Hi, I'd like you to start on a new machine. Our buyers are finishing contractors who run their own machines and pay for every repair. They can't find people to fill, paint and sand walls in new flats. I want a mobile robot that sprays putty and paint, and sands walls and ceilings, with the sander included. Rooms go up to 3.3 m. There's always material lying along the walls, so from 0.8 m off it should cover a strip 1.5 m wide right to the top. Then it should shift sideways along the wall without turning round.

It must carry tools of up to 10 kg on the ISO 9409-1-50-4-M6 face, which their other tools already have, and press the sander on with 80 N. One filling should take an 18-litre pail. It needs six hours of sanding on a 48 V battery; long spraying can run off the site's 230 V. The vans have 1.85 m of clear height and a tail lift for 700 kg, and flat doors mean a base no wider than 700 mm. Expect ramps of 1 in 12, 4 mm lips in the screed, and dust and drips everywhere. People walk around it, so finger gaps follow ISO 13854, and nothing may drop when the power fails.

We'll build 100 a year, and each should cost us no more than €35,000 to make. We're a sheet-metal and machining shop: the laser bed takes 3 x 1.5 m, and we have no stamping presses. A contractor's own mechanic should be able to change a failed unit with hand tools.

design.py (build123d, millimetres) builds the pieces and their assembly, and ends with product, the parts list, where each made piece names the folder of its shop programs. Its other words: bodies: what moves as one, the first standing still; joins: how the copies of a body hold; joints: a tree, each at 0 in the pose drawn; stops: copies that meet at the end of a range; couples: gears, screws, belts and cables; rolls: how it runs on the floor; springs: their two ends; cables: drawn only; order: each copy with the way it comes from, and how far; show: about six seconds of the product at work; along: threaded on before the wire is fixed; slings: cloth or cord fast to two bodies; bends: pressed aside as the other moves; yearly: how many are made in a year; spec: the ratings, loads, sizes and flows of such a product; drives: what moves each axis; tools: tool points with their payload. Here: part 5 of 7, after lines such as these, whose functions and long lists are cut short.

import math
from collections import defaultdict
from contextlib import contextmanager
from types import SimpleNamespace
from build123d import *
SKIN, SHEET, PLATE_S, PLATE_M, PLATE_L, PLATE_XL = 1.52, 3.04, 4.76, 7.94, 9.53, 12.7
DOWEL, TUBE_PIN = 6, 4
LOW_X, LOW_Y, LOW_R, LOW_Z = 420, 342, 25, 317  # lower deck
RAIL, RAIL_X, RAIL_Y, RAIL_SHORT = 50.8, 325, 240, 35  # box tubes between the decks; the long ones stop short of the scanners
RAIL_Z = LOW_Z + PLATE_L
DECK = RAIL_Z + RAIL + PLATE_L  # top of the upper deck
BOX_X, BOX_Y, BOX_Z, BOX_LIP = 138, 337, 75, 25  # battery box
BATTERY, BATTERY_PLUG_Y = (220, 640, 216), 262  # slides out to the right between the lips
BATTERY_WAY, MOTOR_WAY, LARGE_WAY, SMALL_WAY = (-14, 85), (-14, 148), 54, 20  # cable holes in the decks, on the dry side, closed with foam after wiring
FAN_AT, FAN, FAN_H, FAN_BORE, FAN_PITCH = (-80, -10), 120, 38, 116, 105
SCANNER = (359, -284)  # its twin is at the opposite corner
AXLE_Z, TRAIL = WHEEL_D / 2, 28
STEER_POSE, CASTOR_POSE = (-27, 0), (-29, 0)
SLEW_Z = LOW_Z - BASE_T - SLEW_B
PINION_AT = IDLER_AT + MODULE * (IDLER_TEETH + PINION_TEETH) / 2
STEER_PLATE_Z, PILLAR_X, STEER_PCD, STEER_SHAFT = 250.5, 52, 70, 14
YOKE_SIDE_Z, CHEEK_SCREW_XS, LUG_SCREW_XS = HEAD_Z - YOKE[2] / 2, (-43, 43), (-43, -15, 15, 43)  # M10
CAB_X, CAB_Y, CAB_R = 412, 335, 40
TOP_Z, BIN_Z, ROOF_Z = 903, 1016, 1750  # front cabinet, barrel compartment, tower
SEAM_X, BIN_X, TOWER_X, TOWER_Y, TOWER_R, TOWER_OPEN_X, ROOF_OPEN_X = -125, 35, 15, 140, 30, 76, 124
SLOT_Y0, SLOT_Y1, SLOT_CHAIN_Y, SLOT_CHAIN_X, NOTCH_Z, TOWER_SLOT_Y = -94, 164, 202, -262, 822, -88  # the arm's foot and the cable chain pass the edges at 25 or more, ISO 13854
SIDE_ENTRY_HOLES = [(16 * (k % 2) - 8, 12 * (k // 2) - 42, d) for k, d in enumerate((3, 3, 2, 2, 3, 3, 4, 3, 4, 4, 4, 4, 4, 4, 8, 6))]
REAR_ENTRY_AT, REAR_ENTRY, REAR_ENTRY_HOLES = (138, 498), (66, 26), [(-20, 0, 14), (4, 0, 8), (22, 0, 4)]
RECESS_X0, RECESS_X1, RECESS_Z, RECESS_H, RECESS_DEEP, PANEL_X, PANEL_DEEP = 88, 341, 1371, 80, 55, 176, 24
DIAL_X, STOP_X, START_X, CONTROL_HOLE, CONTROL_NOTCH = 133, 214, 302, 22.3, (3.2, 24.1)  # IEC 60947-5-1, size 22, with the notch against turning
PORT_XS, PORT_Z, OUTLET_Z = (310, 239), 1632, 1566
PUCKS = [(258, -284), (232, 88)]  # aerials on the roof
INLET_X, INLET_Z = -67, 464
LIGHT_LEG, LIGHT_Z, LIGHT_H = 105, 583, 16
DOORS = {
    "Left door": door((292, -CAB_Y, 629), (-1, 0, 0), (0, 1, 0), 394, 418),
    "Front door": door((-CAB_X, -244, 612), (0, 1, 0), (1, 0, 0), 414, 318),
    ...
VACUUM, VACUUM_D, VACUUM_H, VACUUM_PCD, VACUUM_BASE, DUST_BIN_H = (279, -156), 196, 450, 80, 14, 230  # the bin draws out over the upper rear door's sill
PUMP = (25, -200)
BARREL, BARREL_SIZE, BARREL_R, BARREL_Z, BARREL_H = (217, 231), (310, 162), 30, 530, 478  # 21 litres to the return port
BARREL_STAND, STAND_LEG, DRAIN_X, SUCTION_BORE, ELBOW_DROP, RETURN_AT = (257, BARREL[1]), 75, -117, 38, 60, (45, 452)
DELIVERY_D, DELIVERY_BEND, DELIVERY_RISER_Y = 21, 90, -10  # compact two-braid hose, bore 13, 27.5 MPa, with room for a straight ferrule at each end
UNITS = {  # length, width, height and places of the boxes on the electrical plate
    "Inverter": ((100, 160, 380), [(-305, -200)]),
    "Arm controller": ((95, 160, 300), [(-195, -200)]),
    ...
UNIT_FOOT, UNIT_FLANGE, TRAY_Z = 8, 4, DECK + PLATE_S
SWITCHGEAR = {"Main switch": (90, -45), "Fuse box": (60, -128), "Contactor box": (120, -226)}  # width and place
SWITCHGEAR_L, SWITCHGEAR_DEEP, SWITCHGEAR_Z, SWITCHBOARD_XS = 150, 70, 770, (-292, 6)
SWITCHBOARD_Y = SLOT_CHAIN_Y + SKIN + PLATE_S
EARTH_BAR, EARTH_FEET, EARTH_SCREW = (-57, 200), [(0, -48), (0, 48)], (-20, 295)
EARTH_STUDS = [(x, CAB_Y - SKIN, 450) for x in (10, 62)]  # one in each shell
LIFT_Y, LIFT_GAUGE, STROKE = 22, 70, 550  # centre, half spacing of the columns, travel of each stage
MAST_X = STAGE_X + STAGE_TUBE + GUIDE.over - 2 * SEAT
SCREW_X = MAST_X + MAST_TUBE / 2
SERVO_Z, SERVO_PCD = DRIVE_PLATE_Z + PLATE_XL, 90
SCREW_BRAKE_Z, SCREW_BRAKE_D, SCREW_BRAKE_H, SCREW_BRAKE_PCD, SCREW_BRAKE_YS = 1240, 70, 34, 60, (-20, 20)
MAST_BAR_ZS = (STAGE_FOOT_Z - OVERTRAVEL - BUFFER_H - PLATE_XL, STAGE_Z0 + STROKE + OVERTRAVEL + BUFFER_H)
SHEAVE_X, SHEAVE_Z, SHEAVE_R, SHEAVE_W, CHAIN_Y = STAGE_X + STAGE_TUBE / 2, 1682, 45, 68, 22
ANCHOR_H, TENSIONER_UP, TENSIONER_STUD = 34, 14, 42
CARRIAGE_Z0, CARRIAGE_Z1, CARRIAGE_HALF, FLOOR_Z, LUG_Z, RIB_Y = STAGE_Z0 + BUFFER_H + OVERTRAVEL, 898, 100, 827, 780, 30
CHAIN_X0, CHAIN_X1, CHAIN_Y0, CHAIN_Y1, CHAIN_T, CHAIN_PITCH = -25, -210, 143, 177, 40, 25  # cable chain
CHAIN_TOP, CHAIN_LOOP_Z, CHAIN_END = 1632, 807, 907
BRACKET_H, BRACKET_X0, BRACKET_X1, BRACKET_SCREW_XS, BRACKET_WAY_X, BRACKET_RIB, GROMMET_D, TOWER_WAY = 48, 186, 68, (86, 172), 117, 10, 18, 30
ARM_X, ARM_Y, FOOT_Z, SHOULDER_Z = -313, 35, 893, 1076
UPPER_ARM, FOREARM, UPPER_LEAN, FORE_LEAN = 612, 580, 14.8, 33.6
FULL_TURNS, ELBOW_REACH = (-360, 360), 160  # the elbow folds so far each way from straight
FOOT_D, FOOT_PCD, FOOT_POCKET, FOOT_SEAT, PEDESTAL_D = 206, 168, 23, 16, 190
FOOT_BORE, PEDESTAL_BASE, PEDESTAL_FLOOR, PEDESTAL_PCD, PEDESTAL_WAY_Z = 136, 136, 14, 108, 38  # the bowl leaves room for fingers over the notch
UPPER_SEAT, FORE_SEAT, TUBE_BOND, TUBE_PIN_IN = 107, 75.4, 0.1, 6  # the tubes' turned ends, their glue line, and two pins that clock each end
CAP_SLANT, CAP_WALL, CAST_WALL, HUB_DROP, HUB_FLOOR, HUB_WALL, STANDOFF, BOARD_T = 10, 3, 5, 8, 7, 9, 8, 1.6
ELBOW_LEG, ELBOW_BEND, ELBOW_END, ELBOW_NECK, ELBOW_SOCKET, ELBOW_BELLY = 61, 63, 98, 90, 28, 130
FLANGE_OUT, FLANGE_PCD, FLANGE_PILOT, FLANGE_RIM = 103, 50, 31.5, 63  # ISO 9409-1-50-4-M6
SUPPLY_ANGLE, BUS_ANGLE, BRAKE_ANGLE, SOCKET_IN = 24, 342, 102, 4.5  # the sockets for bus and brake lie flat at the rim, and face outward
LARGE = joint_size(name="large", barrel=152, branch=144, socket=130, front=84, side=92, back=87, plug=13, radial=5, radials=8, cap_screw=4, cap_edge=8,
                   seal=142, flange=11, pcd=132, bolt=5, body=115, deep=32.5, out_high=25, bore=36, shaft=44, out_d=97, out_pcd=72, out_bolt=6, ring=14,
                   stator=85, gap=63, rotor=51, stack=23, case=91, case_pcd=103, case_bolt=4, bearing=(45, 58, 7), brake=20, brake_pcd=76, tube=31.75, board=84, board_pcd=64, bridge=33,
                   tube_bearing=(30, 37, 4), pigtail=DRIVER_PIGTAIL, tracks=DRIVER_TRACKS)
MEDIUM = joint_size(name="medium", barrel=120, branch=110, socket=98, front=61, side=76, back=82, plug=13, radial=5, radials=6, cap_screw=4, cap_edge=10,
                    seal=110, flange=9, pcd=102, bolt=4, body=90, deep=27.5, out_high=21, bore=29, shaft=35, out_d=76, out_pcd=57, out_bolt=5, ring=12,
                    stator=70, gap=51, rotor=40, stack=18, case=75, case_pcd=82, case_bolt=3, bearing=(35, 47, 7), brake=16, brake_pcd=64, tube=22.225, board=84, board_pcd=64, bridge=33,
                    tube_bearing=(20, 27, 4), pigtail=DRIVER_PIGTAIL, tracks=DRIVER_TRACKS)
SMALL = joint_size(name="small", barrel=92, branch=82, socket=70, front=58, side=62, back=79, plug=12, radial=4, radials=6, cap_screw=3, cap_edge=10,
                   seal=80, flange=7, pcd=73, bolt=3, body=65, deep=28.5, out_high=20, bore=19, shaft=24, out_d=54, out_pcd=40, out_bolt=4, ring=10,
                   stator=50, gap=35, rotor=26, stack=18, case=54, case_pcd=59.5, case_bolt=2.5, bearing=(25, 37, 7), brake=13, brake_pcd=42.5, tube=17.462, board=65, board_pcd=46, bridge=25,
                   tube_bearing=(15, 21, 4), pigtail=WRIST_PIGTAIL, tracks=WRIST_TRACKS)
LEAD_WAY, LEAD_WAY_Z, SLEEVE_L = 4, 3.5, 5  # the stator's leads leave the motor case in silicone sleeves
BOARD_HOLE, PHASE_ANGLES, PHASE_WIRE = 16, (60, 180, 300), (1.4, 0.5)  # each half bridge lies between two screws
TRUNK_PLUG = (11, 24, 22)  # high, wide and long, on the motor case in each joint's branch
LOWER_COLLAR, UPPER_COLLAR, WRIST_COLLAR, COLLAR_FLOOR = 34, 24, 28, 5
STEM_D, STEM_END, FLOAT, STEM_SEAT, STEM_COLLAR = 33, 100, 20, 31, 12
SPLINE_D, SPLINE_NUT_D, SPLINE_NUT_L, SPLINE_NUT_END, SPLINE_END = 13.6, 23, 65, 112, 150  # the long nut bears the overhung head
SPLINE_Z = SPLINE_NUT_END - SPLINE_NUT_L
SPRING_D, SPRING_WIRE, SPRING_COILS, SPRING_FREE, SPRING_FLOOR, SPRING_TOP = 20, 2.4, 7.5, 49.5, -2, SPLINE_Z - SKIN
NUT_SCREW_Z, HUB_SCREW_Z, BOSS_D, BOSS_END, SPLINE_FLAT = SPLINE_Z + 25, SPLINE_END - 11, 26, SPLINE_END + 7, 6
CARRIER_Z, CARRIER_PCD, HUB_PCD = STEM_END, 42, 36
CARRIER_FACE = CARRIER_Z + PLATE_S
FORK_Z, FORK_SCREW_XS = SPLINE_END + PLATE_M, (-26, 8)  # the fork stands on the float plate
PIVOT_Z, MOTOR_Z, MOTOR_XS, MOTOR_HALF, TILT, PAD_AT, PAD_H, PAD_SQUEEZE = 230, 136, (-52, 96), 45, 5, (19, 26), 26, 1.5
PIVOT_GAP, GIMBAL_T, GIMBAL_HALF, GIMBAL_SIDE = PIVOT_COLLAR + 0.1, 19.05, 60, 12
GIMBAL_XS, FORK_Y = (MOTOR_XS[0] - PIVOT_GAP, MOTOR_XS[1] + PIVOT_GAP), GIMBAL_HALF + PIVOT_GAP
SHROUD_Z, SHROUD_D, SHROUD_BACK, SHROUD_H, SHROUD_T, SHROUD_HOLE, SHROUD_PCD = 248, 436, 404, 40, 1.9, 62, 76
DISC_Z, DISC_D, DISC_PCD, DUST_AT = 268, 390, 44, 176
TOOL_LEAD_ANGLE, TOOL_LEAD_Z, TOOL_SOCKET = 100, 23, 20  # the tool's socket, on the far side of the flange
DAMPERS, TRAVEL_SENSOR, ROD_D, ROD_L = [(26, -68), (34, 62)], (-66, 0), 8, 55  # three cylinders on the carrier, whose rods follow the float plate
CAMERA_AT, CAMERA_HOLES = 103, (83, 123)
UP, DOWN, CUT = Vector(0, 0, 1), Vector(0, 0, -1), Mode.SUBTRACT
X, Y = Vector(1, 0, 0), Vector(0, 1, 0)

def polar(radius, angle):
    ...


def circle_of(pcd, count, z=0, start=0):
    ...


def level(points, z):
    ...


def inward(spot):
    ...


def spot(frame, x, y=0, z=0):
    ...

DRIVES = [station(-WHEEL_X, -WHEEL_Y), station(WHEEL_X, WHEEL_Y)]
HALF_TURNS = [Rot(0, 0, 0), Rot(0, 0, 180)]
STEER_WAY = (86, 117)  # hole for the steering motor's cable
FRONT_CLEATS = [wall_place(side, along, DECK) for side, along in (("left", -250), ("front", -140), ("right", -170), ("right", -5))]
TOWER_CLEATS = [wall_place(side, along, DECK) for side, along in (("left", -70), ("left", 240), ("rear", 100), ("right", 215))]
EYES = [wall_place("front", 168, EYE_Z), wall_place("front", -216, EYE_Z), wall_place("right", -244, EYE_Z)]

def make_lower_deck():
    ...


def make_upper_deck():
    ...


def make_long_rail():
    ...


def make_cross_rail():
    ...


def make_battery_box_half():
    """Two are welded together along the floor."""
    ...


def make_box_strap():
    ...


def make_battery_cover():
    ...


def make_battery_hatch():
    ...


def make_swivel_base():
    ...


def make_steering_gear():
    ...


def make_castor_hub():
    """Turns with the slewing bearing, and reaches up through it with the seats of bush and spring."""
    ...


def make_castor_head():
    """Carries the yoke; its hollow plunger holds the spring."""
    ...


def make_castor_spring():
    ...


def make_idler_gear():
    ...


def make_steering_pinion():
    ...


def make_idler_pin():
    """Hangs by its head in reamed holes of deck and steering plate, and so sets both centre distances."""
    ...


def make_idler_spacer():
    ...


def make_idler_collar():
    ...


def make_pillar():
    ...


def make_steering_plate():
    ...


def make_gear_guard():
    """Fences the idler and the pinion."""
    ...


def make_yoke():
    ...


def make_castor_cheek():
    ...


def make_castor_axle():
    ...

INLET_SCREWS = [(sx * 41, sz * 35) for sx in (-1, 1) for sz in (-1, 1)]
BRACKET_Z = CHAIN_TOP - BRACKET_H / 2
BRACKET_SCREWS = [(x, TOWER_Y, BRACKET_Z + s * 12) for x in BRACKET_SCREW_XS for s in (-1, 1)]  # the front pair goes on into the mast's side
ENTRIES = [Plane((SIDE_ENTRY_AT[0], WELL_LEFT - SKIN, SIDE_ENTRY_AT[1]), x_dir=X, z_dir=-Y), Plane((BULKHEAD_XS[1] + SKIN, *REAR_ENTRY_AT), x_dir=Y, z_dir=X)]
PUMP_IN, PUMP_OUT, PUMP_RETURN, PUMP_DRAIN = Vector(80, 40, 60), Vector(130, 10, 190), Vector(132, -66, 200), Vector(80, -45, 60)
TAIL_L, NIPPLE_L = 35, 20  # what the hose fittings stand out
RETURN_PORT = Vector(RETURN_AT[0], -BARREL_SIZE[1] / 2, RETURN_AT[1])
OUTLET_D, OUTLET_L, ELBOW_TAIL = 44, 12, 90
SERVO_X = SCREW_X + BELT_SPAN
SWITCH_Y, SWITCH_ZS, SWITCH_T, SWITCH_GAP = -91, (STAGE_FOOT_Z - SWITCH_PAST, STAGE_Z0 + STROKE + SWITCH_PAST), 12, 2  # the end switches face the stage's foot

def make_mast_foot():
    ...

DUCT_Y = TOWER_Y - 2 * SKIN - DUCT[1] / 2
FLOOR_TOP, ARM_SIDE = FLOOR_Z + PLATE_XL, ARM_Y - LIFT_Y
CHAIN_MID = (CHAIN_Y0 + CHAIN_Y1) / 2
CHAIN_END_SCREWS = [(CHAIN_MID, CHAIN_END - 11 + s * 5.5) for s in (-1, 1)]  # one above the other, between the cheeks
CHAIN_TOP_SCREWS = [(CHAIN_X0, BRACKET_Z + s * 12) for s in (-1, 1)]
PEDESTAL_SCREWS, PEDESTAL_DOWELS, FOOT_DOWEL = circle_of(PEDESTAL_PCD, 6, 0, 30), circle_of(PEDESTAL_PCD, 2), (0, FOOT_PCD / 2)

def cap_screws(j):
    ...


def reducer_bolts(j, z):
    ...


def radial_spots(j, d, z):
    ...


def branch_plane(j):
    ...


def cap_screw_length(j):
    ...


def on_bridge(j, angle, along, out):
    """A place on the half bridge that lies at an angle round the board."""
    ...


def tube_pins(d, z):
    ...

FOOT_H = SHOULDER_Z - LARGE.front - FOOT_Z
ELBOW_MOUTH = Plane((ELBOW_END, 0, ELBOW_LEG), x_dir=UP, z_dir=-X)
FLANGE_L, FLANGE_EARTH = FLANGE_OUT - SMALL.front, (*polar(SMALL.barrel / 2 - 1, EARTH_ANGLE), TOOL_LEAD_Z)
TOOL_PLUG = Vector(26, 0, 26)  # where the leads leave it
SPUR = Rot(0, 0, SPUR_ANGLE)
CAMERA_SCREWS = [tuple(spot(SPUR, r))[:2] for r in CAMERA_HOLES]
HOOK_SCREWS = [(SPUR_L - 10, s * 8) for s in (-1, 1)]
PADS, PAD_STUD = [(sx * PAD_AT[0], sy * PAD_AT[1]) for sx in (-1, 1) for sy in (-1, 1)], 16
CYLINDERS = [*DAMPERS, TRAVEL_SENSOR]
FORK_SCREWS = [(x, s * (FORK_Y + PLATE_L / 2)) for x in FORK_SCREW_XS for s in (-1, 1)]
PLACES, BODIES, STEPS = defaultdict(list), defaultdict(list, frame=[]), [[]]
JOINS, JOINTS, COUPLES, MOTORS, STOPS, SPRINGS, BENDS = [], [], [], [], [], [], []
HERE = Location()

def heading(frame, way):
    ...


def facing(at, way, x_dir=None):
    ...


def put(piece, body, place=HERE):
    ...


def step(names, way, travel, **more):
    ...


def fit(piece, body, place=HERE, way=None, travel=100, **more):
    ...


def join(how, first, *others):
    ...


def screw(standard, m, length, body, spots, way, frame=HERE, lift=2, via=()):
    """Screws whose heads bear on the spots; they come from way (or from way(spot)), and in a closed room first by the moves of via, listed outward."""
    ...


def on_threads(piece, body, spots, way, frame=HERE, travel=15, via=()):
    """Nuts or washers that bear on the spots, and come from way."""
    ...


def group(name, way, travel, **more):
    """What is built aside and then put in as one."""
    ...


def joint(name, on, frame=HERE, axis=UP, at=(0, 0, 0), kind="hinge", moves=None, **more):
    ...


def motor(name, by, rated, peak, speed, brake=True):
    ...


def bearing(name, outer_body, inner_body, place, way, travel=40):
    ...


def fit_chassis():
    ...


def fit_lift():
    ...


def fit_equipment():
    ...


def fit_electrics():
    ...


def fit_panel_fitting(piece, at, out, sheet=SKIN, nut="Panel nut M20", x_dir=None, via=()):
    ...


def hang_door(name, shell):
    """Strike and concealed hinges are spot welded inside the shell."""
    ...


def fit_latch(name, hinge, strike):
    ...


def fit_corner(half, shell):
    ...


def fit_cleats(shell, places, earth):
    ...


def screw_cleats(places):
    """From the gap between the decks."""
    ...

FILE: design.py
def fit_cabinet():
    with group("tower cover", UP, 1450):
        shell = fit("Tower shell", "frame")
        recess = fit("Recess", "frame", HERE, Y, 80)
        join("weld", recess, fit("Switch panel", "frame", HERE, -Y, 80))
        join("weld", shell, recess, fit("Middle top", "frame", HERE, DOWN, 560), top := fit("Compartment top", "frame", HERE, DOWN, 660), fit("Roof", "frame", HERE, UP, 30))
        fit_cleats(shell, TOWER_CLEATS, EARTH_STUDS[1])
        hung = {name: hang_door(name, shell) for name in ("Left door", "Upper rear door", "Lower rear door")}
        hang_door("Lid", top)
        join("press", shell, *on_threads("Clinch nut M5", "frame", [Vector(at) - Y * SKIN for at in BRACKET_SCREWS[2:]], -Y))
        for name, parts in hung.items():
            fit_latch(name, *parts)
        fit_corner(HALF_TURNS[0], shell)
        fit_panel_fitting("Pressure dial", (DIAL_X, RECESS_DEEP - CAB_Y, RECESS_Z), -Y, nut="Panel nut M22", x_dir=X)
        for piece, x in (("Stop button", STOP_X), ("Start button", START_X)):
            fit_panel_fitting(piece, (x, PANEL_DEEP - CAB_Y, RECESS_Z), -Y, nut="Panel nut M22", x_dir=X)
        for x in PORT_XS:
            fit_panel_fitting("Dust port", (x, TOWER_Y, PORT_Z), Y, nut="Panel nut M40")
        for piece, x in zip(("Putty outlet", "Tool socket"), PORT_XS):
            fit_panel_fitting(piece, (x, TOWER_Y, OUTLET_Z), Y, x_dir=X)
        for at in level(PUCKS, ROOF_Z):
            fit_panel_fitting("Aerial", at, UP, via=[Y * (-100 - at[1]), DOWN * 1400])
    screw_cleats(TOWER_CLEATS)
    with group("front cover", None, 0, path=[[-30, 0, 0], [0, 0, 54], [-490, 0, 0]]):
        shell = fit("Front shell", "frame")
        join("weld", shell, *step([put("Left top", "frame"), put("Right top", "frame")], UP, 30))
        fit_cleats(shell, FRONT_CLEATS, EARTH_STUDS[0])
        hung = {name: hang_door(name, shell) for name in ("Front door", "Right door")}
        for name, parts in hung.items():
            seal = fit(name + " seal", "frame", DOORS[name].plane.location, in_place="threaded")  # a strip off the roll, run round the opening and under the hinges after coating
            join("glue", shell, seal)
            fit_latch(name, *parts)
        fit_corner(HALF_TURNS[1], shell)
        fit("Power inlet", "frame", inlet := facing((INLET_X, CAB_Y, INLET_Z), Y, -X), Y, 60)
        screw("ISO7380", 4, 6, "frame", level(INLET_SCREWS, -SKIN), DOWN, inlet)
        for eye in EYES:
            fit_panel_fitting("Range sensor", spot(eye, 0, -SKIN), heading(eye, -Y), x_dir=heading(eye, X))
    screw_cleats(FRONT_CLEATS)
    with group("chain bracket set", Y, 80):
        join("weld", fit("Chain bracket", "frame"), *step([put("Bracket rib", "frame", Pos(0, 0, z)) for z in (CHAIN_TOP - BRACKET_H, CHAIN_TOP - SHEET)], Y, 30))
        fit("Grommet", "frame", facing((BRACKET_X1, CHAIN_MID, BRACKET_Z), X), X, 10)
    screw("ISO7380", 5, 10, "frame", [Vector(at) + Y * PLATE_S for at in BRACKET_SCREWS], Y)
    fit("Tower grommet", "frame", facing((BRACKET_WAY_X, TOWER_Y - SKIN, BRACKET_Z), Y), Y, 15)
    fit("Cable chain", "frame", in_place="threaded")  # fed down its slot link by link
    screw("ISO7380", 5, 10, "frame", [(x, CHAIN_Y1 + PLATE_S, z) for x, z in CHAIN_TOP_SCREWS], Y)
    screw("ISO7380", 5, 12, "carriage", [(CHAIN_X1 - CHAIN_T / 2 + 7, y, z) for y, z in CHAIN_END_SCREWS], X, via=[UP * 1000])


UPPER_WAY = Vector(-math.sin(math.radians(UPPER_LEAN)), 0, math.cos(math.radians(UPPER_LEAN)))
FORE_WAY = Vector(-math.sin(math.radians(FORE_LEAN)), 0, -math.cos(math.radians(FORE_LEAN)))
J1 = facing((ARM_X, ARM_Y, SHOULDER_Z), DOWN, -Y)
J2 = facing(J1.position - Y * (LARGE.side + LARGE.front), Y, UPPER_WAY)
J3 = facing(J2.position + UPPER_WAY * UPPER_ARM, Y, -UPPER_WAY)
ELBOW = facing(J3.position + Y * MEDIUM.front, Y, FORE_WAY)
J4 = facing(spot(ELBOW, FOREARM, 0, ELBOW_LEG), -Y, -FORE_WAY)
J5 = facing(J4.position - Y * (SMALL.front + SMALL.side), DOWN, Y)
J6 = facing(J5.position + DOWN * (SMALL.front + SMALL.side), -X, UP)
TOOL = J6 * Pos(0, 0, FLANGE_OUT)
SOCKET = J6 * Rot(0, 0, TOOL_LEAD_ANGLE) * facing((SMALL.barrel / 2 - 1, 0, SMALL.front + TOOL_LEAD_Z), X, UP)
FOOT, STRAIGHT = Pos(ARM_X, ARM_Y, FOOT_Z), 180 - UPPER_LEAN - FORE_LEAN
# Rated torque is the motor's (2.4, 1.25 and 0.54 N m) times the ratio at 72 % efficiency, within the reducer's mean torque; the peak is the reducer's.
LARGE_DRIVE, MEDIUM_DRIVE, SMALL_DRIVE = (120, 160, 275, 484), (180, 160, 140, 229), (225, 120, 46, 70)  # speed, ratio, rated and peak torque
ARM = [  # frame, size, body of the housing, body of the output, way of the output's x, range and drive
    (J1, LARGE, "shoulder", "carriage", X, FULL_TURNS, *LARGE_DRIVE),
    (J2, LARGE, "upper arm", "shoulder", DOWN, FULL_TURNS, *LARGE_DRIVE),
    (J3, MEDIUM, "upper arm", "forearm", FORE_WAY, (STRAIGHT - ELBOW_REACH, STRAIGHT + ELBOW_REACH), *MEDIUM_DRIVE),
    (J4, SMALL, "forearm", "wrist 1", DOWN, FULL_TURNS, *SMALL_DRIVE),
    (J5, SMALL, "wrist 1", "wrist 2", -X, FULL_TURNS, *SMALL_DRIVE),
    (J6, SMALL, "wrist 2", "flange", UP, FULL_TURNS, *SMALL_DRIVE),
]


def fit_joint(number, way):
    """Builds a joint on the bench and plugs it into the arm from way."""
    at, j, body, driven, x_dir, reach, speed, ratio, rated, peak = ARM[number - 1]
    name, size, out = f"J{number}", j.name.capitalize(), heading(at, UP)
    rotor_body, turned = name + " rotor", facing(at.position, out, x_dir)
    with group(name + " joint", way, 60):
        fit(size + " housing", body, at)
        with group(name + " cartridge", out, 200):
            case, output, wave = step([put(size + " reducer", body, at), put(size + " reducer output", driven, turned), put(size + " reducer input", rotor_body, at)], None, 0)
            with group(name + " rotor set", -out, 30):
                shaft = fit(size + " rotor shaft", rotor_body, at)
                rotor = fit(size + " rotor", rotor_body, at, -out, 90)
            with group(name + " stator set", -out, 100):
                cup = fit(size + " motor case", body, at)
                stack = fit(size + " stator", body, at, out, 70)
                radii, inside = [Vector(*polar(1, angle)) for angle in PHASE_ANGLES], (j.case + j.stator - 4) / 4 - SLEEVE_L / 2
                sleeves = [fit("Lead sleeve", body, at * facing(r * inside + UP * (j.floor + LEAD_WAY_Z), r), heading(at, r), 10) for r in radii]
            screw("ISO4762", j.case_bolt, 10, body, circle_of(j.case_pcd, 4, j.rear - 4, 45), DOWN, at)
            _, race = bearing(size + " rotor bearing", body, rotor_body, at * Pos(0, 0, j.floor - j.bearing[2]), -out)
            fit(size + " wave washer", body, at, -out, 40)
            _, brake = step([put(size + " brake", body, at), put(size + " brake disc", rotor_body, at)], -out, 40)
            screw("ISO4762", 3, {20: 25, 16: 20, 13: 20}[j.brake], body, circle_of(j.brake_pcd, 3, j.brake_end, 60), DOWN, at)
            join("press", shaft, race)
            join("glue", shaft, wave, brake, rotor, fit(size + " motor encoder ring", rotor_body, at, -out, 20))
            join("glue", cup, stack, *sleeves)
        screw("ISO4762", j.bolt, 4 * j.bolt, body, reducer_bolts(j, j.seat + j.flange), UP, at)
        join("glue", cup, fit(size + " trunk plug", body, at, heading(at, X), 70))
        with group(name + " output set", out, 200):
            join("glue", fit(size + " hub", driven, turned), tube := fit(size + " cable tube", driven, turned, -out, 30))
        screw("ISO4762", j.out_bolt, 12 if j is SMALL else 16, driven, circle_of(j.out_pcd, 8, j.out + HUB_FLOOR), UP, turned)
        join("press", f"{size} housing-{len(PLACES[size + ' housing'])}", fit(size + " seal", body, at, out, 30))
        outer, inner = bearing(size + " tube bearing", rotor_body, driven, at * Pos(0, 0, j.shaft_end), -out)
        join("glue", shaft, outer)
        join("glue", tube, inner, fit(size + " output encoder ring", driven, turned, -out, 40))
        step([put("Standoff", body, at * facing(p, DOWN)) for p in circle_of(j.board_pcd, 3, j.brake_end)], -out, 40)
        fit("Wrist board" if j is SMALL else "Driver board", body, at * facing((0, 0, j.board_z), DOWN, X), -out, 40)
        screw("ISO4762", 3, 6, body, circle_of(j.board_pcd, 3, j.board_z - BOARD_T), DOWN, at)
        fit(size + " cap", body, at, -out, 70)
        screw("ISO4762", j.cap_screw, cap_screw_length(j), body, [(x, y, z + 7 - cap_screw_length(j)) for x, y, z in cap_screws(j)], DOWN, at)
    on, moves = (driven, body) if number < 3 else (body, driven)
    joint(name, on, at, DOWN if number < 3 else UP, (0, 0, j.out - 10), moves=moves, range=list(reach))
    joint(rotor_body, body, at, at=(0, 0, j.seat))
    COUPLES.append({"follows": rotor_body, "drive": name, "ratio": -ratio, "between": [wave, case if number < 3 else output], "unit": True})
    motor(name, (stack, rotor), rated, peak, speed)


def lock_socket(j, body, mouth, owner, via=()):
    """Radial screws through a socket, and the band that covers them; mouth: z inward."""
    for at in radial_spots(j, j.branch, j.plug / 2):
        low = heading(mouth, inward(at)).Z > 0
        screw("ISO10642", j.radial, 12 if j is SMALL else 16 if j is LARGE else 14, body, [at], -inward(at), mouth, 10, via * low)
    join("press", owner, fit(j.name.capitalize() + " band", body, mouth, in_place="threaded"))  # stretched over the joint, and grips by its own tension


def branch(number):
    at, j = ARM[number - 1][:2]
    return at * branch_plane(j).location


def pin_tube(owner, body, frame, d, z, length=10):
    for at in tube_pins(d, z):
        join("press", owner, fit(f"Dowel {TUBE_PIN}x{length}", body, frame * facing(at, inward(at)), heading(frame, -inward(at)), length + 10))


def fit_arm():
    floor = Pos(ARM_X, ARM_Y, FLOOR_TOP)
    join("press", "Carriage floor-1", *step([put("Dowel 6x20", "carriage", floor * Pos(x, y, -10)) for x, y, _ in PEDESTAL_DOWELS], UP, 30))
    pedestal = fit("Pedestal", "carriage", floor, UP, 100)
    screw("ISO4762", 8, 25, "carriage", [(x, y, PEDESTAL_FLOOR) for x, y, _ in PEDESTAL_SCREWS], UP, floor, 30)
    join("press", pedestal, fit("Dowel 6x16", "carriage", FOOT * Pos(*FOOT_DOWEL, -8), UP, 30))
    foot = fit("Arm foot", "carriage", FOOT, UP, 100)
    screw("ISO4762", 8, 30, "carriage", circle_of(FOOT_PCD, 4, FOOT_SEAT, 45), UP, FOOT)
    necks, pins = {n: branch(n) * Rot(180, 0, 0) for n in (2, 3, 4)}, COLLAR_FLOOR + TUBE_PIN_IN
    fit_joint(1, UP)
    lock_socket(LARGE, "carriage", FOOT * facing((0, 0, FOOT_H), DOWN, X), foot)
    fit_joint(2, -Y)
    lock_socket(LARGE, "shoulder", branch(1), "Large housing-1", [Y * -400])
    with group("upper arm set", UPPER_WAY, 40):
        lower = fit("Lower collar", "upper arm", necks[2])
        tube = fit("Upper arm tube", "upper arm", necks[2] * Pos(0, 0, COLLAR_FLOOR), UPPER_WAY, 60)
        join("glue", tube, lower, upper := fit("Upper collar", "upper arm", necks[3], UPPER_WAY, 60))
        pin_tube(lower, "upper arm", necks[2], LARGE.branch + 6, pins, 24)
        pin_tube(upper, "upper arm", necks[3], MEDIUM.branch + 6, pins)
    lock_socket(LARGE, "upper arm", branch(2), "Large housing-2")
    fit_joint(3, UPPER_WAY)
    lock_socket(MEDIUM, "upper arm", branch(3), "Medium housing-1")
    with group("forearm set", Y, 200):
        elbow = fit("Elbow", "forearm", ELBOW)
        tube = fit("Forearm tube", "forearm", necks[4] * Pos(0, 0, COLLAR_FLOOR), FORE_WAY, 60)
        join("glue", tube, elbow, wrist := fit("Wrist collar", "forearm", necks[4], FORE_WAY, 60))
        pin_tube(elbow, "forearm", ELBOW * ELBOW_MOUTH.location, ELBOW_NECK, ELBOW_SOCKET - TUBE_PIN_IN)
        pin_tube(wrist, "forearm", necks[4], SMALL.branch + 6, pins)
    lock_socket(MEDIUM, "forearm", ELBOW, elbow)
    for number, way in ((4, FORE_WAY), (5, -Y), (6, DOWN)):
        fit_joint(number, way)
        lock_socket(SMALL, ARM[number - 1][2], branch(number), f"Small housing-{number - 3}")
    mouth = J6 * Pos(0, 0, SMALL.front)
    lock_socket(SMALL, "flange", mouth, fit("Tool flange", "flange", mouth, -X, 40))
    screw("ISO7380", 5, 8, "flange", [FLANGE_EARTH], -inward(FLANGE_EARTH), mouth)
    fit("Wrist socket", "flange", SOCKET, heading(SOCKET, UP), 20)


def fit_sander():
    ahead = -X
    coupling = fit("Tool coupling", "flange", TOOL, ahead, 40)
    join("press", coupling, fit("Dowel 6x16", "flange", TOOL * Pos(FLANGE_PCD / 2, 0, -6), ahead, 30))
    screw("ISO4762", 6, 20, "flange", circle_of(FLANGE_PCD, 4, 12, 45), UP, TOOL)
    fit("Float spring", "flange", TOOL * Pos(0, 0, SPRING_FLOOR), ahead, 100)
    with group("spline set", ahead, 60):
        nut, _ = step([put("Spline nut", "flange", TOOL), put("Spline shaft", "float", TOOL)], None, 0)
        seat = fit("Spring seat", "float", TOOL, -ahead, 10)
        screw("ISO7380", 6, 12, "float", [(0, 0, SPRING_TOP)], DOWN, TOOL)
    join("glue", coupling, nut)
    fit("Set screw M3x6", "flange", TOOL * facing((-SPLINE_NUT_D / 2 - 4, 0, NUT_SCREW_Z), -X), heading(TOOL, -X), 10)
    join("glue", coupling, fit("Carrier collar", "flange", TOOL, ahead, 100))
    fit("Set screw M5x10", "flange", TOOL * facing((-STEM_SEAT / 2 - 10, 0, STEM_END - STEM_COLLAR / 2), -X), heading(TOOL, -X), 20)
    with group("carrier set", ahead, 100):
        fit("Sensor carrier", "flange", TOOL)
        for at in CYLINDERS:
            name = "Float damper" if at in DAMPERS else "Travel sensor"
            step([put(name, "flange", TOOL * facing((*at, CARRIER_Z), DOWN)), put(name + " rod", "float", TOOL * Pos(*at, SPLINE_END))], -ahead, 70)
            fit("Panel nut M20", "flange", TOOL * Pos(*at, CARRIER_FACE), ahead, 60)
        fit("Range camera", "flange", TOOL * SPUR * Pos(0, 0, CARRIER_FACE), ahead, 60)
        screw("ISO7380", 4, 10, "flange", level(CAMERA_SCREWS, CARRIER_Z), DOWN, TOOL)
        fit("Hose hook", "flange", TOOL * SPUR, -ahead, 30)
        screw("ISO7380", 4, 14, "flange", level(HOOK_SCREWS, CARRIER_Z - SHEET), DOWN, TOOL * SPUR)
        on_threads("Lock nut M4", "flange", level(HOOK_SCREWS, CARRIER_FACE), UP, TOOL * SPUR)
    screw("ISO7380", 5, 16, "flange", circle_of(CARRIER_PCD, 4, CARRIER_FACE, 45), UP, TOOL)
    boss = fit("Spline hub", "float", TOOL, ahead, 40)
    screw("ISO7380", 6, 16, "float", [(0, 0, BOSS_END)], UP, TOOL)
    fit("Set screw M5x6", "float", TOOL * facing((-SPLINE_FLAT - 6, 0, HUB_SCREW_Z), -X), heading(TOOL, -X), 10)
    with group("fork set", ahead, 60):
        fit("Float plate", "float", TOOL)
        pads = step([put("Head buffer", "float", TOOL * Pos(*at, FORK_Z)) for at in PADS], ahead, 30)
        on_threads("Lock nut M6", "float", level(PADS, SPLINE_END), DOWN, TOOL)
        for s in (-1, 1):
            with group(f"fork leg {s:+}", ahead, 100):
                leg = fit("Fork leg", "float", TOOL * Pos(0, s * (FORK_Y + PLATE_L / 2)))
                join("press", leg, fit("Pivot bush", "float", TOOL * facing((0, s * FORK_Y, PIVOT_Z), Y * s), heading(TOOL, Y * -s), 20))
        screw("ISO4762", 5, 20, "float", level(FORK_SCREWS, SPLINE_END), DOWN, TOOL)
    screw("ISO7380", 5, 14, "float", circle_of(HUB_PCD, 4, FORK_Z, 45), UP, TOOL)
    screw("ISO4762", 4, 16, "float", level(CYLINDERS, FORK_Z), UP, TOOL)
    with group("sander head", ahead, 160):
        unit = step([put("Sander motor", "head roll", TOOL), put("Sander spindle", "sanding disc", TOOL)], None, 0)
        with group("gimbal set", ahead, 60):
            gimbal = fit("Gimbal ring", "head tilt", TOOL)
            for s, x in zip((-1, 1), GIMBAL_XS):
                join("press", gimbal, fit("Pivot bush", "head tilt", TOOL * facing((x, 0, PIVOT_Z), X * s), heading(TOOL, X * -s), 20))
        for s, x in zip((-1, 1), MOTOR_XS):
            fit("Pivot screw", "head roll", TOOL * facing((x, 0, PIVOT_Z), X * s), heading(TOOL, X * s), 30)
        back = TOOL * Pos(0, 0, SHROUD_Z)
        with group("shroud set", ahead, 60):
            shroud = fit("Shroud", "head roll", back)
            join("glue", shroud, fit("Dust stub", "head roll", back * Pos(-DUST_AT), -ahead, 20), fit("Bristle rim", "head roll", back, ahead, 40))
        screw("ISO7380", 5, 10, "head roll", circle_of(SHROUD_PCD, 4, SHROUD_T, 45), UP, back)
        plate = fit("Sanding disc", "sanding disc", TOOL, ahead, 60)
        screw("ISO4762", 5, 10, "sanding disc", circle_of(DISC_PCD, 4, DISC_Z + SHEET), UP, TOOL)
        join("glue", plate, fit("Sanding pad", "sanding disc", TOOL, ahead, 60))  # peels off when worn
    for s in (-1, 1):
        fit("Pivot screw", "head tilt", TOOL * facing((0, s * GIMBAL_HALF, PIVOT_Z), Y * s), heading(TOOL, Y * s), 30)
    fit("Tool plug", "flange", SOCKET, heading(SOCKET, UP), 20)
    joint("float", "flange", TOOL, DOWN, (0, 0, SPLINE_Z + SPLINE_NUT_L / 2), "slide", range=[0, FLOAT])
    STOPS.extend([{"joint": "float", "at": 0, "between": [seat, nut]}, {"joint": "float", "at": FLOAT, "between": [boss, nut]}])
    SPRINGS.append({"copy": "Float spring-1", "from": ["flange", list(spot(TOOL, 0, 0, SPRING_FLOOR))], "to": ["float", list(spot(TOOL, 0, 0, SPRING_TOP))]})
    for name, on, axis in (("head tilt", "float", Y), ("head roll", "head tilt", X)):  # the wall sets both against the buffers
        joint(name, on, TOOL, axis, (0, 0, PIVOT_Z), range=[-TILT, TILT], holds_by=[pads[0], unit[0]])
    BENDS.extend([pad, unit[0]] for pad in pads)
    joint("sanding disc", "head roll", TOOL, at=(0, 0, SHROUD_Z - 20))
    motor("sanding disc", unit, 8.5, 15, 5400, False)


def copies(name, piece):
    return [place * piece for place in PLACES[name]]


fit_chassis()
fit_lift()
fit_electrics()
fit_equipment()
fit_cabinet()
fit_arm()
fit_sander()


# ================================================================ cables, hoses and lift chains
# 48 V, always on: battery, 150 A, with its own fuse -> main switch -> fuse box -> inverter and charger, 125 A; converter, 10 A; contactor box.
#   The charger lies on the battery's side of the contactors: it charges with the stop pressed or the pack flat, and feeds nothing that moves past them.
# 48 V, switched: two contactors in series -> a fuse and a cable for each of: five servo drives, 25 A, 4 mm2; arm controller, 32 A; the sander's own driver, 32 A slow, 4 mm2.
# 24 V: converter, 14 A -> computer, router, safety controller, scanners, range sensors, lights, fan and the screw's brake.
# 230 V: mains inlet, 32 A -> main switch -> inverter (breaker, residual current switch) -> two mains contactors in series -> a relay each -> pump and vacuum; each of these cables has an earth core.
# The main switch opens battery and mains together, and takes a padlock; with it off, nothing draws on the pack.
# A charge: 90 % of 11.4 kWh. On the wall, 70 % of the time: vacuum 870, sander 940, arm and drives 250, 24 V rail 150 W; between, 430 W. The mean of 1.68 kW lasts 6.1 hours.
#   The pump runs long only on mains.
# Earth: inlet and inverter -> earth bar -> deck, front shell and tower shell, each by a lead of its own.
# Air, 130 m3/h: filters under the lower deck -> fan -> dry side, which it keeps at a slight overpressure -> louvres -> pump -> the tower's open front.
#   While spraying, the dry side is 8 K and the wet side 17 K warmer than the room.
# Servo drives 1 to 4: hub drives and steering motors; 5: lift servo. Each hybrid cable carries phases, brake and encoder. Bus and torque-off go from drive to drive.
# The pack gives 42 to 58.8 V. The arm controller makes a steady 48 V of it for the joints' boards, and from 52 V its chopper burns what the joints feed back.
# Arm controller -> trunk (48 V, 32 A, 4 mm2; from J4 on 17 A, 2.5 mm2; CAN bus) -> the plug on each motor case, 40 A -> by its T branch, that joint's board
#   (17 A and 30 peak, or 5.3 and 8 in the wrist) -> stator and brake. The board's two encoder chips read the magnet rings.
# The sander's pair (20 A, 35 peak), the bus, and Ethernet from the computer go on through the same plugs to the wrist's socket, 40 A. Ethernet feeds and reads the camera.
#   The sander's driver makes 24 V for the travel sensor and reads it; the spring's force at that travel, less the head's weight along it, is the force on the work.
# Computer -> RS-485 -> pump (run, speed, pressure sensor, dump valve) and vacuum (run, speed); it switches their relays through the safety controller.
# Stop button, both scanners' safe outputs and the end switches -> safety controller -> 48 V contactors, mains contactors, the screw's brake, and the safe stop inputs of
#   all drives and of the arm controller. All brakes fall; pump, vacuum and sander lose their supply, on battery or mains, and the dump valve lets the pressure back into the barrel.
# The end switches trip only beyond the stroke. If the lift's servo loses its load, as when the belt breaks, its drive trips the safety controller.
# The computer lets the base travel, and take a slope, only with the lift down and the arm folded.
# Putty: barrel -> suction hose, bore 38 -> pump -> outlet on the tower; relief and dump valve -> return port. The barrel is flushed by this loop, and emptied at the drain valve.
# Dust: the shroud's stub -> hose -> port on the tower -> vacuum.
# The outside hoses from the tower to the tool, and the spray and blade tools that change with the sander, are left off
CABLES, LEADS_HIGH, STRAND_PITCH = [], 8, 3.8  # the trunk's strands cross a joint's board at this height, so far apart


def cable(d, *legs, finish="black rubber", bend=None, radius=None):
    """Each leg is a body and the corners on it; corners are rounded at its radius or three diameters, or on the stage at its bend."""
    corners = [(body, Vector(p)) for body, *points in legs for p in points]
    runs = [b - a for (_, a), (_, b) in zip(corners, corners[1:])]
    through = [(*corners[0], runs[0])]
    for k, ((body, p), a, b) in enumerate(zip(corners[1:], runs, runs[1:])):
        room = min(a.length * (0.5 if k else 0.98), b.length * (0.5 if k < len(runs) - 2 else 0.98)) - 0.1
        cut = min((bend if body == "stage" else radius or 3.2 * d) * math.tan(math.radians(a.get_angle(b)) / 2), room)
        through += [(body, p - a.normalized() * cut, a), (body, p + b.normalized() * cut, b)] if cut > 0.5 else [(body, p, a)]
    through.append((*corners[-1], runs[-1]))
    CABLES.append({"d": d, "finish": finish, "through": [[body, list(p), list(way.normalized())] for body, p, way in through]})


POLES = ((-1, "red rubber"), (1, "black rubber"))


def beside(points, by):
    """A run moved sideways along all three axes; its ends stay on their faces."""
    points, shift = [Vector(p) for p in points], Vector(by, by, by)
    ways = {k: (points[k] - points[near]).normalized() for k, near in ((0, 1), (len(points) - 1, -2))}
    return [p + shift - (ways[k] * shift.dot(ways[k]) if k in ways else Vector()) for k, p in enumerate(points)]


def plug(name, y=0, x=0, k=0):
    """A pin of a unit's plug."""
    (_, _, high), places = UNITS[name]
    return Vector(places[k][0] + x, places[k][1] + y, TRAY_Z + high + 10)


def terminal(name, x=0, deep=SWITCHGEAR_DEEP / 2, end=-1):
    """In the lower end of a case on the switchboard, or in its upper end."""
    return Vector(SWITCHGEAR[name][1] + x, SWITCHBOARD_Y + deep, SWITCHGEAR_Z + end * SWITCHGEAR_L / 2)


def into(pin, z):
    return (pin.X, pin.Y, z), pin


LANE = SLOT_Y0 - 14  # cables rise in the lane left of the well
SIDE_HOLES, REAR_HOLES = ([plane.from_local_coords((x, y, 0)) for x, y, _ in holes] for plane, holes in zip(ENTRIES, (SIDE_ENTRY_HOLES, REAR_ENTRY_HOLES)))


def link(d, start, end, z, finish="grey rubber"):
    cable(d, ("frame", *into(start, z)[::-1], *into(end, z)), finish=finish)


def up_the_lane(start, z, end):
    """Under the well, and to the top of the inverter or of the arm controller."""
    return [*into(start, z)[::-1], (end.X, LANE, z), (end.X, LANE, end.Z + 42), *into(end, end.Z + 42)]


def through_the_side(k, y, pin):
    """From y on the wet side through a hole of the side's entry plate to a unit."""
    hole = SIDE_HOLES[k]
    return (hole.X, y, hole.Z), (hole.X, SLOT_Y0 + 26, hole.Z), *into(pin, hole.Z)


def down_the_tower(x, z, k, pin):
    y, low, out = LANE + 5, SIDE_HOLES[k].Z, LANE - 12 + 7 * (k % 2)
    return (x, y, z), (x, y, low), (x - 24, out, low), *through_the_side(k, out, pin)


MAIN, FUSES, BOX, SAFETY, DRIVE, MAINS = "Main switch", "Fuse box", "Contactor box", "Safety controller", "Servo drive", "Mains contactor"
VACUUM_SIDE = VACUUM[0] - VACUUM_D / 2 + 5

def wire_power():
    (x, y), low, pin, over = BATTERY_WAY, BOX_Z + SHEET + BATTERY[2] + 10, terminal(MAIN, -17, 24), SWITCHGEAR_Z + SWITCHGEAR_L / 2 + 36
    for s, colour in POLES:
        cable(10, ("frame", *beside([(x, BATTERY_PLUG_Y, low - 5 * s), (x, y - 6, low - 5 * s), (x, y - 6, 470), (pin.X, y - 30, 470), (pin.X, y - 30, 588), *into(pin, 588)], 5 * s)), finish=colour)
        for start, end in ((terminal(MAIN, 0, 35 + 8 * s, 1), terminal(FUSES, 18, 35 + 8 * s, 1)), (terminal(FUSES, -18, 35 + 8 * s, 1), terminal(BOX, 12, 35 + 8 * s, 1))):
            link(10, start, end, over, colour)
        cable(10, ("frame", *beside(up_the_lane(terminal(FUSES, -14, 52), 604, plug("Inverter", 30)), 5 * s)), finish=colour)
    link(6, terminal(FUSES, 14, 52), plug("Converter", 0), 566, "red rubber")
    hole, (x, y, z) = REAR_HOLES[2], EARTH_STUDS[1]
    for k, run in ((0, [(EARTH_SCREW[0] - 5, EARTH_SCREW[1], 430), (EARTH_SCREW[0] - 5, EARTH_SCREW[1], DECK)]), (1, [(EARTH_STUDS[0][0] + 6, y - 40, z), (EARTH_STUDS[0][0] + 6, y - 2, z)]),
                   (2, [(INLET_X + 20, 275, INLET_Z + 14), (INLET_X + 20, CAB_Y - 42, INLET_Z + 14)]), (8, [hole - X * 50, hole + X * 20, (hole.X + 20, y - 60, z), (x + 6, y - 30, z), (x + 6, y - 2, z)])):
        start = Vector(*EARTH_BAR, TRAY_Z + 14) + Y * (36 - 8 * k)
        cable(4, ("frame", start, (start.X, start.Y, Vector(run[0]).Z), *run), finish="#9acd32 rubber")
    pin = terminal(MAIN, 20, 52)
    cable(10, ("frame", (INLET_X, CAB_Y - 42, INLET_Z), (INLET_X, pin.Y, INLET_Z), (INLET_X, pin.Y, 530), *into(pin, 600)))
    cable(10, ("frame", *up_the_lane(terminal(MAIN, -36, 56), 622, plug("Inverter", 30, 21))))
    cable(10, ("frame", *up_the_lane(plug(MAINS, -20), 636, plug("Inverter", 30, 35))))
    for k, d, y, run in ((14, 8, -46, [(-60, PUMP[1], 850), (-60, PUMP[1], DECK + 430)]), (15, 6, -34, [(120, -240, 870), (120, VACUUM[1], 1600), (VACUUM_SIDE, VACUUM[1], 1600)])):
        cable(d, ("frame", *through_the_side(k, LANE - 16, plug(MAINS, y))[::-1], (SIDE_HOLES[k].X, LANE - 16, run[0][2]), *run))
    cable(10, ("frame", *up_the_lane(terminal(BOX, 26, 56), 588, plug("Arm controller", 35, -32))), finish="red rubber")
    for k in range(5):
        start, end = terminal(BOX, -40 + 20 * k, 26), plug(DRIVE, 34, k=k)
        cable(9, ("frame", start, start - UP * 36, end + UP * 36, end), finish="red rubber")
    between = RAIL_Z + RAIL / 2

    def up_to_drive(k, z):
        pin, lane = plug(DRIVE, 12, k=k), 104 + 9 * k
        return (pin.X, lane, z), (pin.X, lane, 580), *into(pin, 580)

    def to_drive(k):
        """Up through the deck, and along the foot of the drives."""
        riser = Vector(MOTOR_WAY) + Vector(*polar(12, 225 - 90 * k))
        return riser + UP * between, riser + UP * (430 + 9 * k), (-56, 104 + 9 * k, 430 + 9 * k), *up_to_drive(k, 430 + 9 * k)

    for k, (side, at, pose) in enumerate(zip(("left", "right"), DRIVES, STEER_POSE)):
        turned, low = at * Rot(0, 0, pose), STEER_PLATE_Z - 100
        cable(8, (side + " steering", *(spot(turned, 0, *p) for p in ((68, AXLE_Z + 68), (68, YOKE_SIDE_Z), (-5.5, YOKE_SIDE_Z), (-5.5, SLEW_Z)))),
              ("frame", spot(at, 0, 4, between), spot(at, 170, 70, between), *to_drive(2 * k)), finish="orange rubber")
        cable(8, ("frame", *(spot(at, *p) for p in ((44, PINION_AT, low), (STEER_WAY[0], PINION_AT, low), (STEER_WAY[0], PINION_AT - 30, STEER_PLATE_Z - 20), (*STEER_WAY, LOW_Z - 40), (*STEER_WAY, between), (150, STEER_WAY[1], between))),
                  *to_drive(2 * k + 1)), finish="orange rubber")
    hole, high = REAR_HOLES[1], SERVO_Z + 133
    cable(8, ("frame", (SERVO_X, LIFT_Y + 54, high), (SERVO_X, hole.Y, high), (hole.X + 30, hole.Y, high), hole + X * 30, *up_to_drive(4, hole.Z)), finish="orange rubber")


def wire_signals():
    for source, y, z, colour in ((plug("Computer", 55), -6, 605, "grey rubber"), (plug(SAFETY, 38, 8), -16, 575, "yellow rubber")):  # bus and torque-off
        link(3, source, plug(DRIVE, y, -8), z, colour)
        for k in range(4):
            link(3, plug(DRIVE, y, 8, k), plug(DRIVE, y, -8, k + 1), 570, colour)
    for start, end, z in ((terminal(BOX, -28, 56), plug(SAFETY, 4, 8), 596), (plug(MAINS, 14), plug(SAFETY, 14, 8), 540)):
        link(4, start, end, z, "yellow rubber")
    for start, end, z in ((plug("Converter", 22), plug(SAFETY, 22, 8), 532), (plug("Converter", 32), plug("Computer", 32, 15), 595), (plug("Converter", 46), plug("Router", -12), 535),
                          (plug("Router", 0), plug("Computer", 62, -15), 595), (plug("Computer", 0, 15), plug(SAFETY, 0, -8), 590)):
        link(4, start, end, z)
    cable(4, ("frame", *up_the_lane(plug("Computer", -30, 15), 645, plug("Arm controller", 50, -16))), finish="grey rubber")
    cable(4, ("frame", *up_the_lane(plug(SAFETY, -38, -8), 560, plug("Arm controller", 50, -6))), finish="yellow rubber")
    back = RECESS_DEEP - CAB_Y
    cable(4, ("frame", (DIAL_X, back + 14, RECESS_Z), (DIAL_X, back + 50, RECESS_Z), (DIAL_X, -150, 900), (100, PUMP[1], 880), (100, PUMP[1], DECK + 450)), finish="grey rubber")
    cable(4, ("frame", (60, PUMP[1], DECK + 450), (60, PUMP[1], 860), *down_the_tower(60, 860, 12, plug("Computer", -56, 15))), finish="grey rubber")  # RS-485 to the pump
    cable(4, ("frame", (VACUUM_SIDE, VACUUM[1], 1570), (140, VACUUM[1], 1570), *down_the_tower(114, 1570, 13, plug("Computer", -48, 15))), finish="grey rubber")  # and to the vacuum
    for k, x in enumerate((STOP_X, START_X)):
        cable(4, ("frame", (x, PANEL_DEEP - CAB_Y + 14, RECESS_Z), (x, back + 14 + 5 * k, RECESS_Z), (160, back + 14 + 5 * k, RECESS_Z), *down_the_tower(70 + 10 * k, RECESS_Z, 8 + k, plug(SAFETY, -38 + 6 * k, 8))), finish="yellow rubber")
    for k, ((x, y), turn_at) in enumerate(zip(PUCKS, ((160, -250), (218, -66)))):
        z = ROOF_Z - 40
        cable(3, ("frame", (x, y, ROOF_Z - 14), (x, y, z), (*turn_at, z), *[(200, LANE + 12, z)] * k, *down_the_tower(94 + 10 * k, z, k, plug("Router", -18 + 30 * k))))
    for k, z in enumerate(SWITCH_ZS):
        x = MAST_X - 8 + 4 * k
        cable(3, ("frame", (x, LIFT_Y + SWITCH_Y - 9, z), *down_the_tower(x, z, 4 + k, plug(SAFETY, -26 + 6 * k, 8))), finish="yellow rubber")
    z, past = SCREW_BRAKE_Z + 22, LANE + 21  # between mast and vacuum frame
    cable(4, ("frame", (SCREW_X + SCREW_BRAKE_D / 2, LIFT_Y, z), (216, LIFT_Y, z), (216, past, z), (185, past, z), *down_the_tower(160, z, 6, plug(SAFETY, -14, 8))), finish="yellow rubber")
    x = PORT_XS[1]
    cable(3, ("frame", (x, TOWER_Y - 14, OUTLET_Z), (x, 90, OUTLET_Z), (x, 90, 700), (x, past, 700), (190, past, 700), *down_the_tower(170, 700, 7, plug(SAFETY, -8, 8))), finish="grey rubber")
    past = 26 - CAB_Y  # left of the pump
    for k, (unit, colour) in enumerate(((SAFETY, "yellow rubber"), ("Computer", "grey rubber"))):  # each scanner's safe outputs, and its data
        (x, y), low, z = SCANNER, SIDE_HOLES[10 + k].Z, 640 + 6 * k
        cable(4, ("frame", (x - 10 * k, y, DECK + 48), (x - 10 * k, y, low - 40), (165, past + 6 * k, low), *through_the_side(10 + k, past + 6 * k, plug(unit, -30 - 10 * k, -8))), finish=colour)
        cable(4, ("frame", (10 * k - x, -y, DECK + 48), (10 * k - x, -y, z), (-300, 230, z), (-300, 180, z), *into(plug(unit, 30 + 15 * k, -8), z)), finish=colour)
    lead = CAB_X - LIGHT_LEG + 12
    for k, (s, colour) in enumerate(POLES):
        z, fan = LIGHT_Z + s, Vector(FAN_AT[0] - 2 * s, FAN_AT[1] + FAN / 2, TRAY_Z + FAN_H / 2)
        cable(2, ("frame", (lead, -CAB_Y, z), (lead, 20 - CAB_Y, z), (165, past + s, SIDE_HOLES[2 + k].Z), *through_the_side(2 + k, past + s, plug("Converter", -35 + s))), finish=colour)
        cable(2, ("frame", (-lead, CAB_Y, z), (-lead, CAB_Y - 60, z), (-305, 220, z), (-305, 120, z), *into(plug("Converter", 38 + s), z)), finish=colour)
        cable(2, ("frame", fan, fan + Y * 12, (fan.X, fan.Y + 12, 528), *into(plug("Converter", 12 + s, 10), 528)), finish=colour)
    for k, eye in enumerate(EYES):
        start, foot, z = spot(eye, 0, 14 - SKIN), spot(eye, 0, 24), 655
        cable(3, ("frame", start, foot, (foot.X, foot.Y, z), (foot.X, foot.Y / 4, z), *into(plug("Computer", -20 + 6 * k, -15), z)), finish="grey rubber")


def lay_hoses():
    for x in PORT_XS:
        cable(32, ("frame", (x, VACUUM[1] + VACUUM_D / 2 + 6, PORT_Z), (x, TOWER_Y - 24, PORT_Z)), finish="grey rubber")
    inlet, outlet, dump = (Vector(*PUMP, DECK) + port for port in (PUMP_IN + Y * TAIL_L, PUMP_OUT + X * NIPPLE_L, PUMP_RETURN))
    tail, port = Vector(BARREL[0] + DRAIN_X, BARREL[1] - ELBOW_TAIL, BARREL_Z - ELBOW_DROP), Vector(*BARREL, BARREL_Z) + RETURN_PORT - Y * 34
    cable(50, ("frame", tail, tail - Y * 25, (tail.X - 8, 60, tail.Z - 6), (tail.X - 8, -20, inlet.Z + 6), inlet + Y * 35, inlet), finish="clear")
    riser = [(PORT_XS[0], y, z) for y, z in ((outlet.Y, outlet.Z), (DELIVERY_RISER_Y, 900), (DELIVERY_RISER_Y, OUTLET_Z), (TOWER_Y - 16, OUTLET_Z))]
    cable(DELIVERY_D, ("frame", outlet, *riser), finish="blue rubber", radius=DELIVERY_BEND)
    cable(18, ("frame", dump, (port.X, dump.Y, dump.Z), (port.X, -60, port.Z), port), finish="clear")


def wire_lift():
    for s in (-1, 1):  # leaf chains
        y, rear, front, top = LIFT_Y + s * CHAIN_Y, SHEAVE_X + SHEAVE_R, SHEAVE_X - SHEAVE_R, SHEAVE_Z + SHEAVE_R
        cable(11, ("frame", (rear, y, MAST_BAR_ZS[1] + PLATE_XL + ANCHOR_H)), ("stage", (rear, y, top), (front, y, top)), ("carriage", (front, y, LUG_Z + PLATE_XL + TENSIONER_UP + ANCHOR_H)), finish="steel", bend=SHEAVE_R)


def on_board(n, x, y, high):
    at, j = ARM[n - 1][:2]
    return spot(at, x, -y, j.board_z - high)


def wire_trunk(k, d, wrist_d, colour, pin, start):
    """One of the trunk's six strands, from plug to plug. They lie side by side over each board, and in a bundle in the bores; a braided sleeve holds them up to the arm's foot."""
    band, (u, v) = STRAND_PITCH * (k - 2.5), polar(STRAND_PITCH, (285, 225, 345, 165, 45, 105)[k])
    bundle, aside = Plane((0, 0, 0), z_dir=(1, 1, 1)).from_local_coords(polar(4.8, 60 * k)), band - STRAND_PITCH  # over a board it keeps clear of the pigtail

    def bore(n):
        """From a trunk plug round the board's edge into the hollow shaft."""
        j = ARM[n - 1][1]
        lane, wide = (j.case + TRUNK_PLUG[0]) / 2, max(j.case + TRUNK_PLUG[0], j.board + 8) / 2
        return [on_board(n, lane, band, j.board_z - j.rear + 8 + TRUNK_PLUG[2]), on_board(n, lane, band, -24), on_board(n, wide, aside, -8), on_board(n, wide, aside, LEADS_HIGH),
                on_board(n, 22, aside, LEADS_HIGH), on_board(n, u, v, LEADS_HIGH), on_board(n, u, v, -30)]

    def side(n):
        """From a trunk plug out through the branch."""
        at, j = ARM[n - 1][:2]
        face, z = j.case / 2 + TRUNK_PLUG[0], j.rear - 13
        return [spot(at, *p) for p in ((face, -band, z), (face + 6, -band, z), (j.side - 5, -v, u), (j.side + 10, -v, u))]

    loop, way, hole = CHAIN_LOOP_Z - (CHAIN_X0 - CHAIN_X1) / 2, FLOOR_TOP + PEDESTAL_WAY_Z, REAR_HOLES[0]
    mast = [hole - X * 136, hole + X * 24, (BRACKET_WAY_X, DUCT_Y, 575), (BRACKET_WAY_X, DUCT_Y, BRACKET_Z), (BRACKET_WAY_X, CHAIN_MID, BRACKET_Z), (CHAIN_X0, CHAIN_MID, BRACKET_Z),
            (CHAIN_X0, CHAIN_MID, CHAIN_TOP - 200)]
    chain = [("frame", [*start, *mast]), ("stage", [(CHAIN_X0, CHAIN_MID, loop), (CHAIN_X1, CHAIN_MID, loop)]),
             ("carriage", [(CHAIN_X1, CHAIN_MID, CHAIN_END - 20), (CHAIN_X1, CHAIN_MID, CHAIN_END + 20), (-185, 110, CHAIN_END + 20), (-170, ARM_Y, way), (ARM_X, ARM_Y, way)])]
    cable(d, ("frame", *into(pin, start[0][2] + bundle.Z)[::-1]), *((body, *(Vector(p) + bundle for p in run)) for body, run in chain), ("shoulder", *bore(1)[::-1]), finish=colour, bend=CHAIN_LOOP_Z - loop)
    cable(d, ("shoulder", *side(1)), ("upper arm", *bore(2)[::-1]), finish=colour)
    cable(d, ("upper arm", *side(2), *side(3)[::-1]), finish=colour)
    cable(wrist_d, ("upper arm", *bore(3)), ("forearm", spot(ELBOW, u, v, 20), spot(ELBOW, 30, v, ELBOW_LEG + u), *side(4)[::-1]), finish=colour)
    cable(wrist_d, ("forearm", *bore(4)), ("wrist 1", *side(5)[::-1]), finish=colour)
    cable(wrist_d, ("wrist 1", *bore(5)), ("wrist 2", *side(6)[::-1]), finish=colour)
    if k > 1:
        cable(wrist_d, ("wrist 2", *bore(6)), ("flange", spot(J6, u, -v, SMALL.front + 4), *(spot(SOCKET, 0, aside, z) for z in (1 - SMALL.barrel / 2, -12))), finish=colour)


def wire_joint(n):
    """The stator's three leads, the board's pigtail, and the leads of bus and brake."""
    _, j, body, *_ = ARM[n - 1]
    for angle, colour in zip(PHASE_ANGLES, ("red", "yellow", "blue")):
        pad, low = on_bridge(j, angle, *PHASE_WIRE), j.board_z - j.floor - LEAD_WAY_Z
        cable(2, (body, *(on_board(n, *polar(r, angle), low) for r in (j.stator / 2 - 3, j.case / 2 + 2.5)), on_board(n, *polar(j.case / 2 + 2.5, angle), -4.5 if j is LARGE else -8.5),
                  on_board(n, *pad, -3.4), on_board(n, *pad, 0)), finish=colour + " rubber")
    lane, rim, flank, middle = (j.case + TRUNK_PLUG[0]) / 2, max(j.case, j.board) / 2 + 4.5, TRUNK_PLUG[1] / 2, j.board_z - j.rear + 8 + TRUNK_PLUG[2] / 2

    def from_the_branch(s, angle, along, high):
        return [on_board(n, lane, s * flank, middle + along), on_board(n, *polar(rim, angle), middle + along), on_board(n, *polar(rim, angle), high)]

    for (s, colour), r in zip(POLES, j.pigtail[0]):
        high = 3 * j.pigtail[2] - (j is SMALL) / 2
        cable(j.pigtail[2], (body, *from_the_branch(1, SUPPLY_ANGLE + 14 + 3 * s, 4 * s, high), *(on_board(n, *polar(r, SUPPLY_ANGLE), z) for z in (high, 0))), finish=colour)
    socket = lambda angle: on_board(n, *polar(j.board / 2 - 2, angle), BOARD_T + 2)
    cable(2, (body, *from_the_branch(-1, BUS_ANGLE - 8, 0, BOARD_T + 2), socket(BUS_ANGLE)), finish="grey rubber")
    cable(2, (body, *(on_board(n, *polar(r, BRAKE_ANGLE), z) for r, z in ((j.case / 2, -STANDOFF - 5), (rim, -STANDOFF - 5), (rim, BOARD_T + 2))), socket(BRAKE_ANGLE)), finish="grey rubber")


def wire_arm():
    x, top, low, y = plug("Arm controller").X + 20, plug("Arm controller").Z + 40, REAR_HOLES[0].Z, REAR_HOLES[0].Y
    controller, behind = [(x, LANE, top), (x, LANE, low), (-136, LANE + 30, low)], [(-150, y, 612), (-150, y, low)]
    for k, strand in enumerate(((3.6, 2.9, "red rubber", plug("Arm controller", 40, 12), controller), (3.6, 2.9, "black rubber", plug("Arm controller", 40, 20), controller),
                                (3, 3, "grey rubber", plug("Arm controller", 40, 28), controller), (3.6, 3.6, "red rubber", terminal(BOX, 46, 56), behind),
                                (3.6, 3.6, "black rubber", terminal(BOX, 52, 56), behind), (4, 4, "green rubber", plug("Computer", 20, 15), behind))):
        wire_trunk(k, *strand)
    for n in range(1, 7):
        wire_joint(n)
    on_tool, lead, (x, _) = lambda *points: [spot(TOOL, *p) for p in points], spot(SOCKET, *TOOL_PLUG), TRAVEL_SENSOR
    across, into_motor, camera = heading(SOCKET, UP) * 4, PIVOT_Z - 28, TOOL * SPUR * Pos(CAMERA_AT + 30, 0, CARRIER_FACE + 20)
    cable(9, ("flange", lead + across, lead + across + heading(TOOL, UP) * 24, *on_tool((-46, 94, CARRIER_Z - 10))), ("float", *on_tool((-48, 92, FORK_Z + 10))),
          ("head roll", *on_tool((-42, 84, into_motor), (-42, MOTOR_HALF, into_motor))))
    cable(3, ("flange", *on_tool((x, 0, CARRIER_Z - 46), (x, 0, CARRIER_Z - 60), (-98, 16, CARRIER_Z - 60), (-98, 16, CARRIER_FACE))), ("head roll", *on_tool((-90, 16, into_motor), (MOTOR_XS[0], 16, into_motor))))
    cable(4, ("flange", lead - across, lead - across + heading(TOOL, UP) * 16, *on_tool((-104, 30, CARRIER_Z - 20)), spot(camera, 20, -34, -44), spot(camera, 20, -34), spot(camera, 20), camera.position), finish="green rubber")


wire_power()
wire_signals()
lay_hoses()
wire_lift()
wire_arm()


if __name__ == "__main__":
    assembly = Compound(children=[
        *copies("Lower deck", make_lower_deck()),  # Lower deck
        *copies("Upper deck", make_upper_deck()),  # Upper deck
        *copies("Long rail", make_long_rail()),  # Long rail
        *copies("Cross rail", make_cross_rail()),  # Cross rail
        *copies("Battery box half", make_battery_box_half()),  # Battery box half
        *copies("Box strap", make_box_strap()),  # Box strap
        *copies("Battery cover", make_battery_cover()),  # Battery cover
        *copies("Battery hatch", make_battery_hatch()),  # Battery hatch
        *copies("Steering plate", make_steering_plate()),  # Steering plate
        *copies("Gear guard", make_gear_guard()),  # Gear guard
        *copies("Swivel base", make_swivel_base()),  # Swivel base
        *copies("Castor head", make_castor_head()),  # Castor head
        *copies("Castor hub", make_castor_hub()),  # Castor hub
        *copies("Castor spring", make_castor_spring()),  # Castor spring
        *copies("Yoke", make_yoke()),  # Yoke
        *copies("Steering gear", make_steering_gear()),  # Steering gear
        *copies("Idler gear", make_idler_gear()),  # Idler gear
        *copies("Steering pinion", make_steering_pinion()),  # Steering pinion
        *copies("Idler pin", make_idler_pin()),  # Idler pin
        *copies("Idler spacer", make_idler_spacer()),  # Idler spacer
        *copies("Idler collar", make_idler_collar()),  # Idler collar
        *copies("Pillar", make_pillar()),  # Pillar
        *copies("Castor axle", make_castor_axle()),  # Castor axle
        *copies("Castor cheek", make_castor_cheek()),  # Castor cheek
        *copies("Mast foot", make_mast_foot()),  # Mast foot
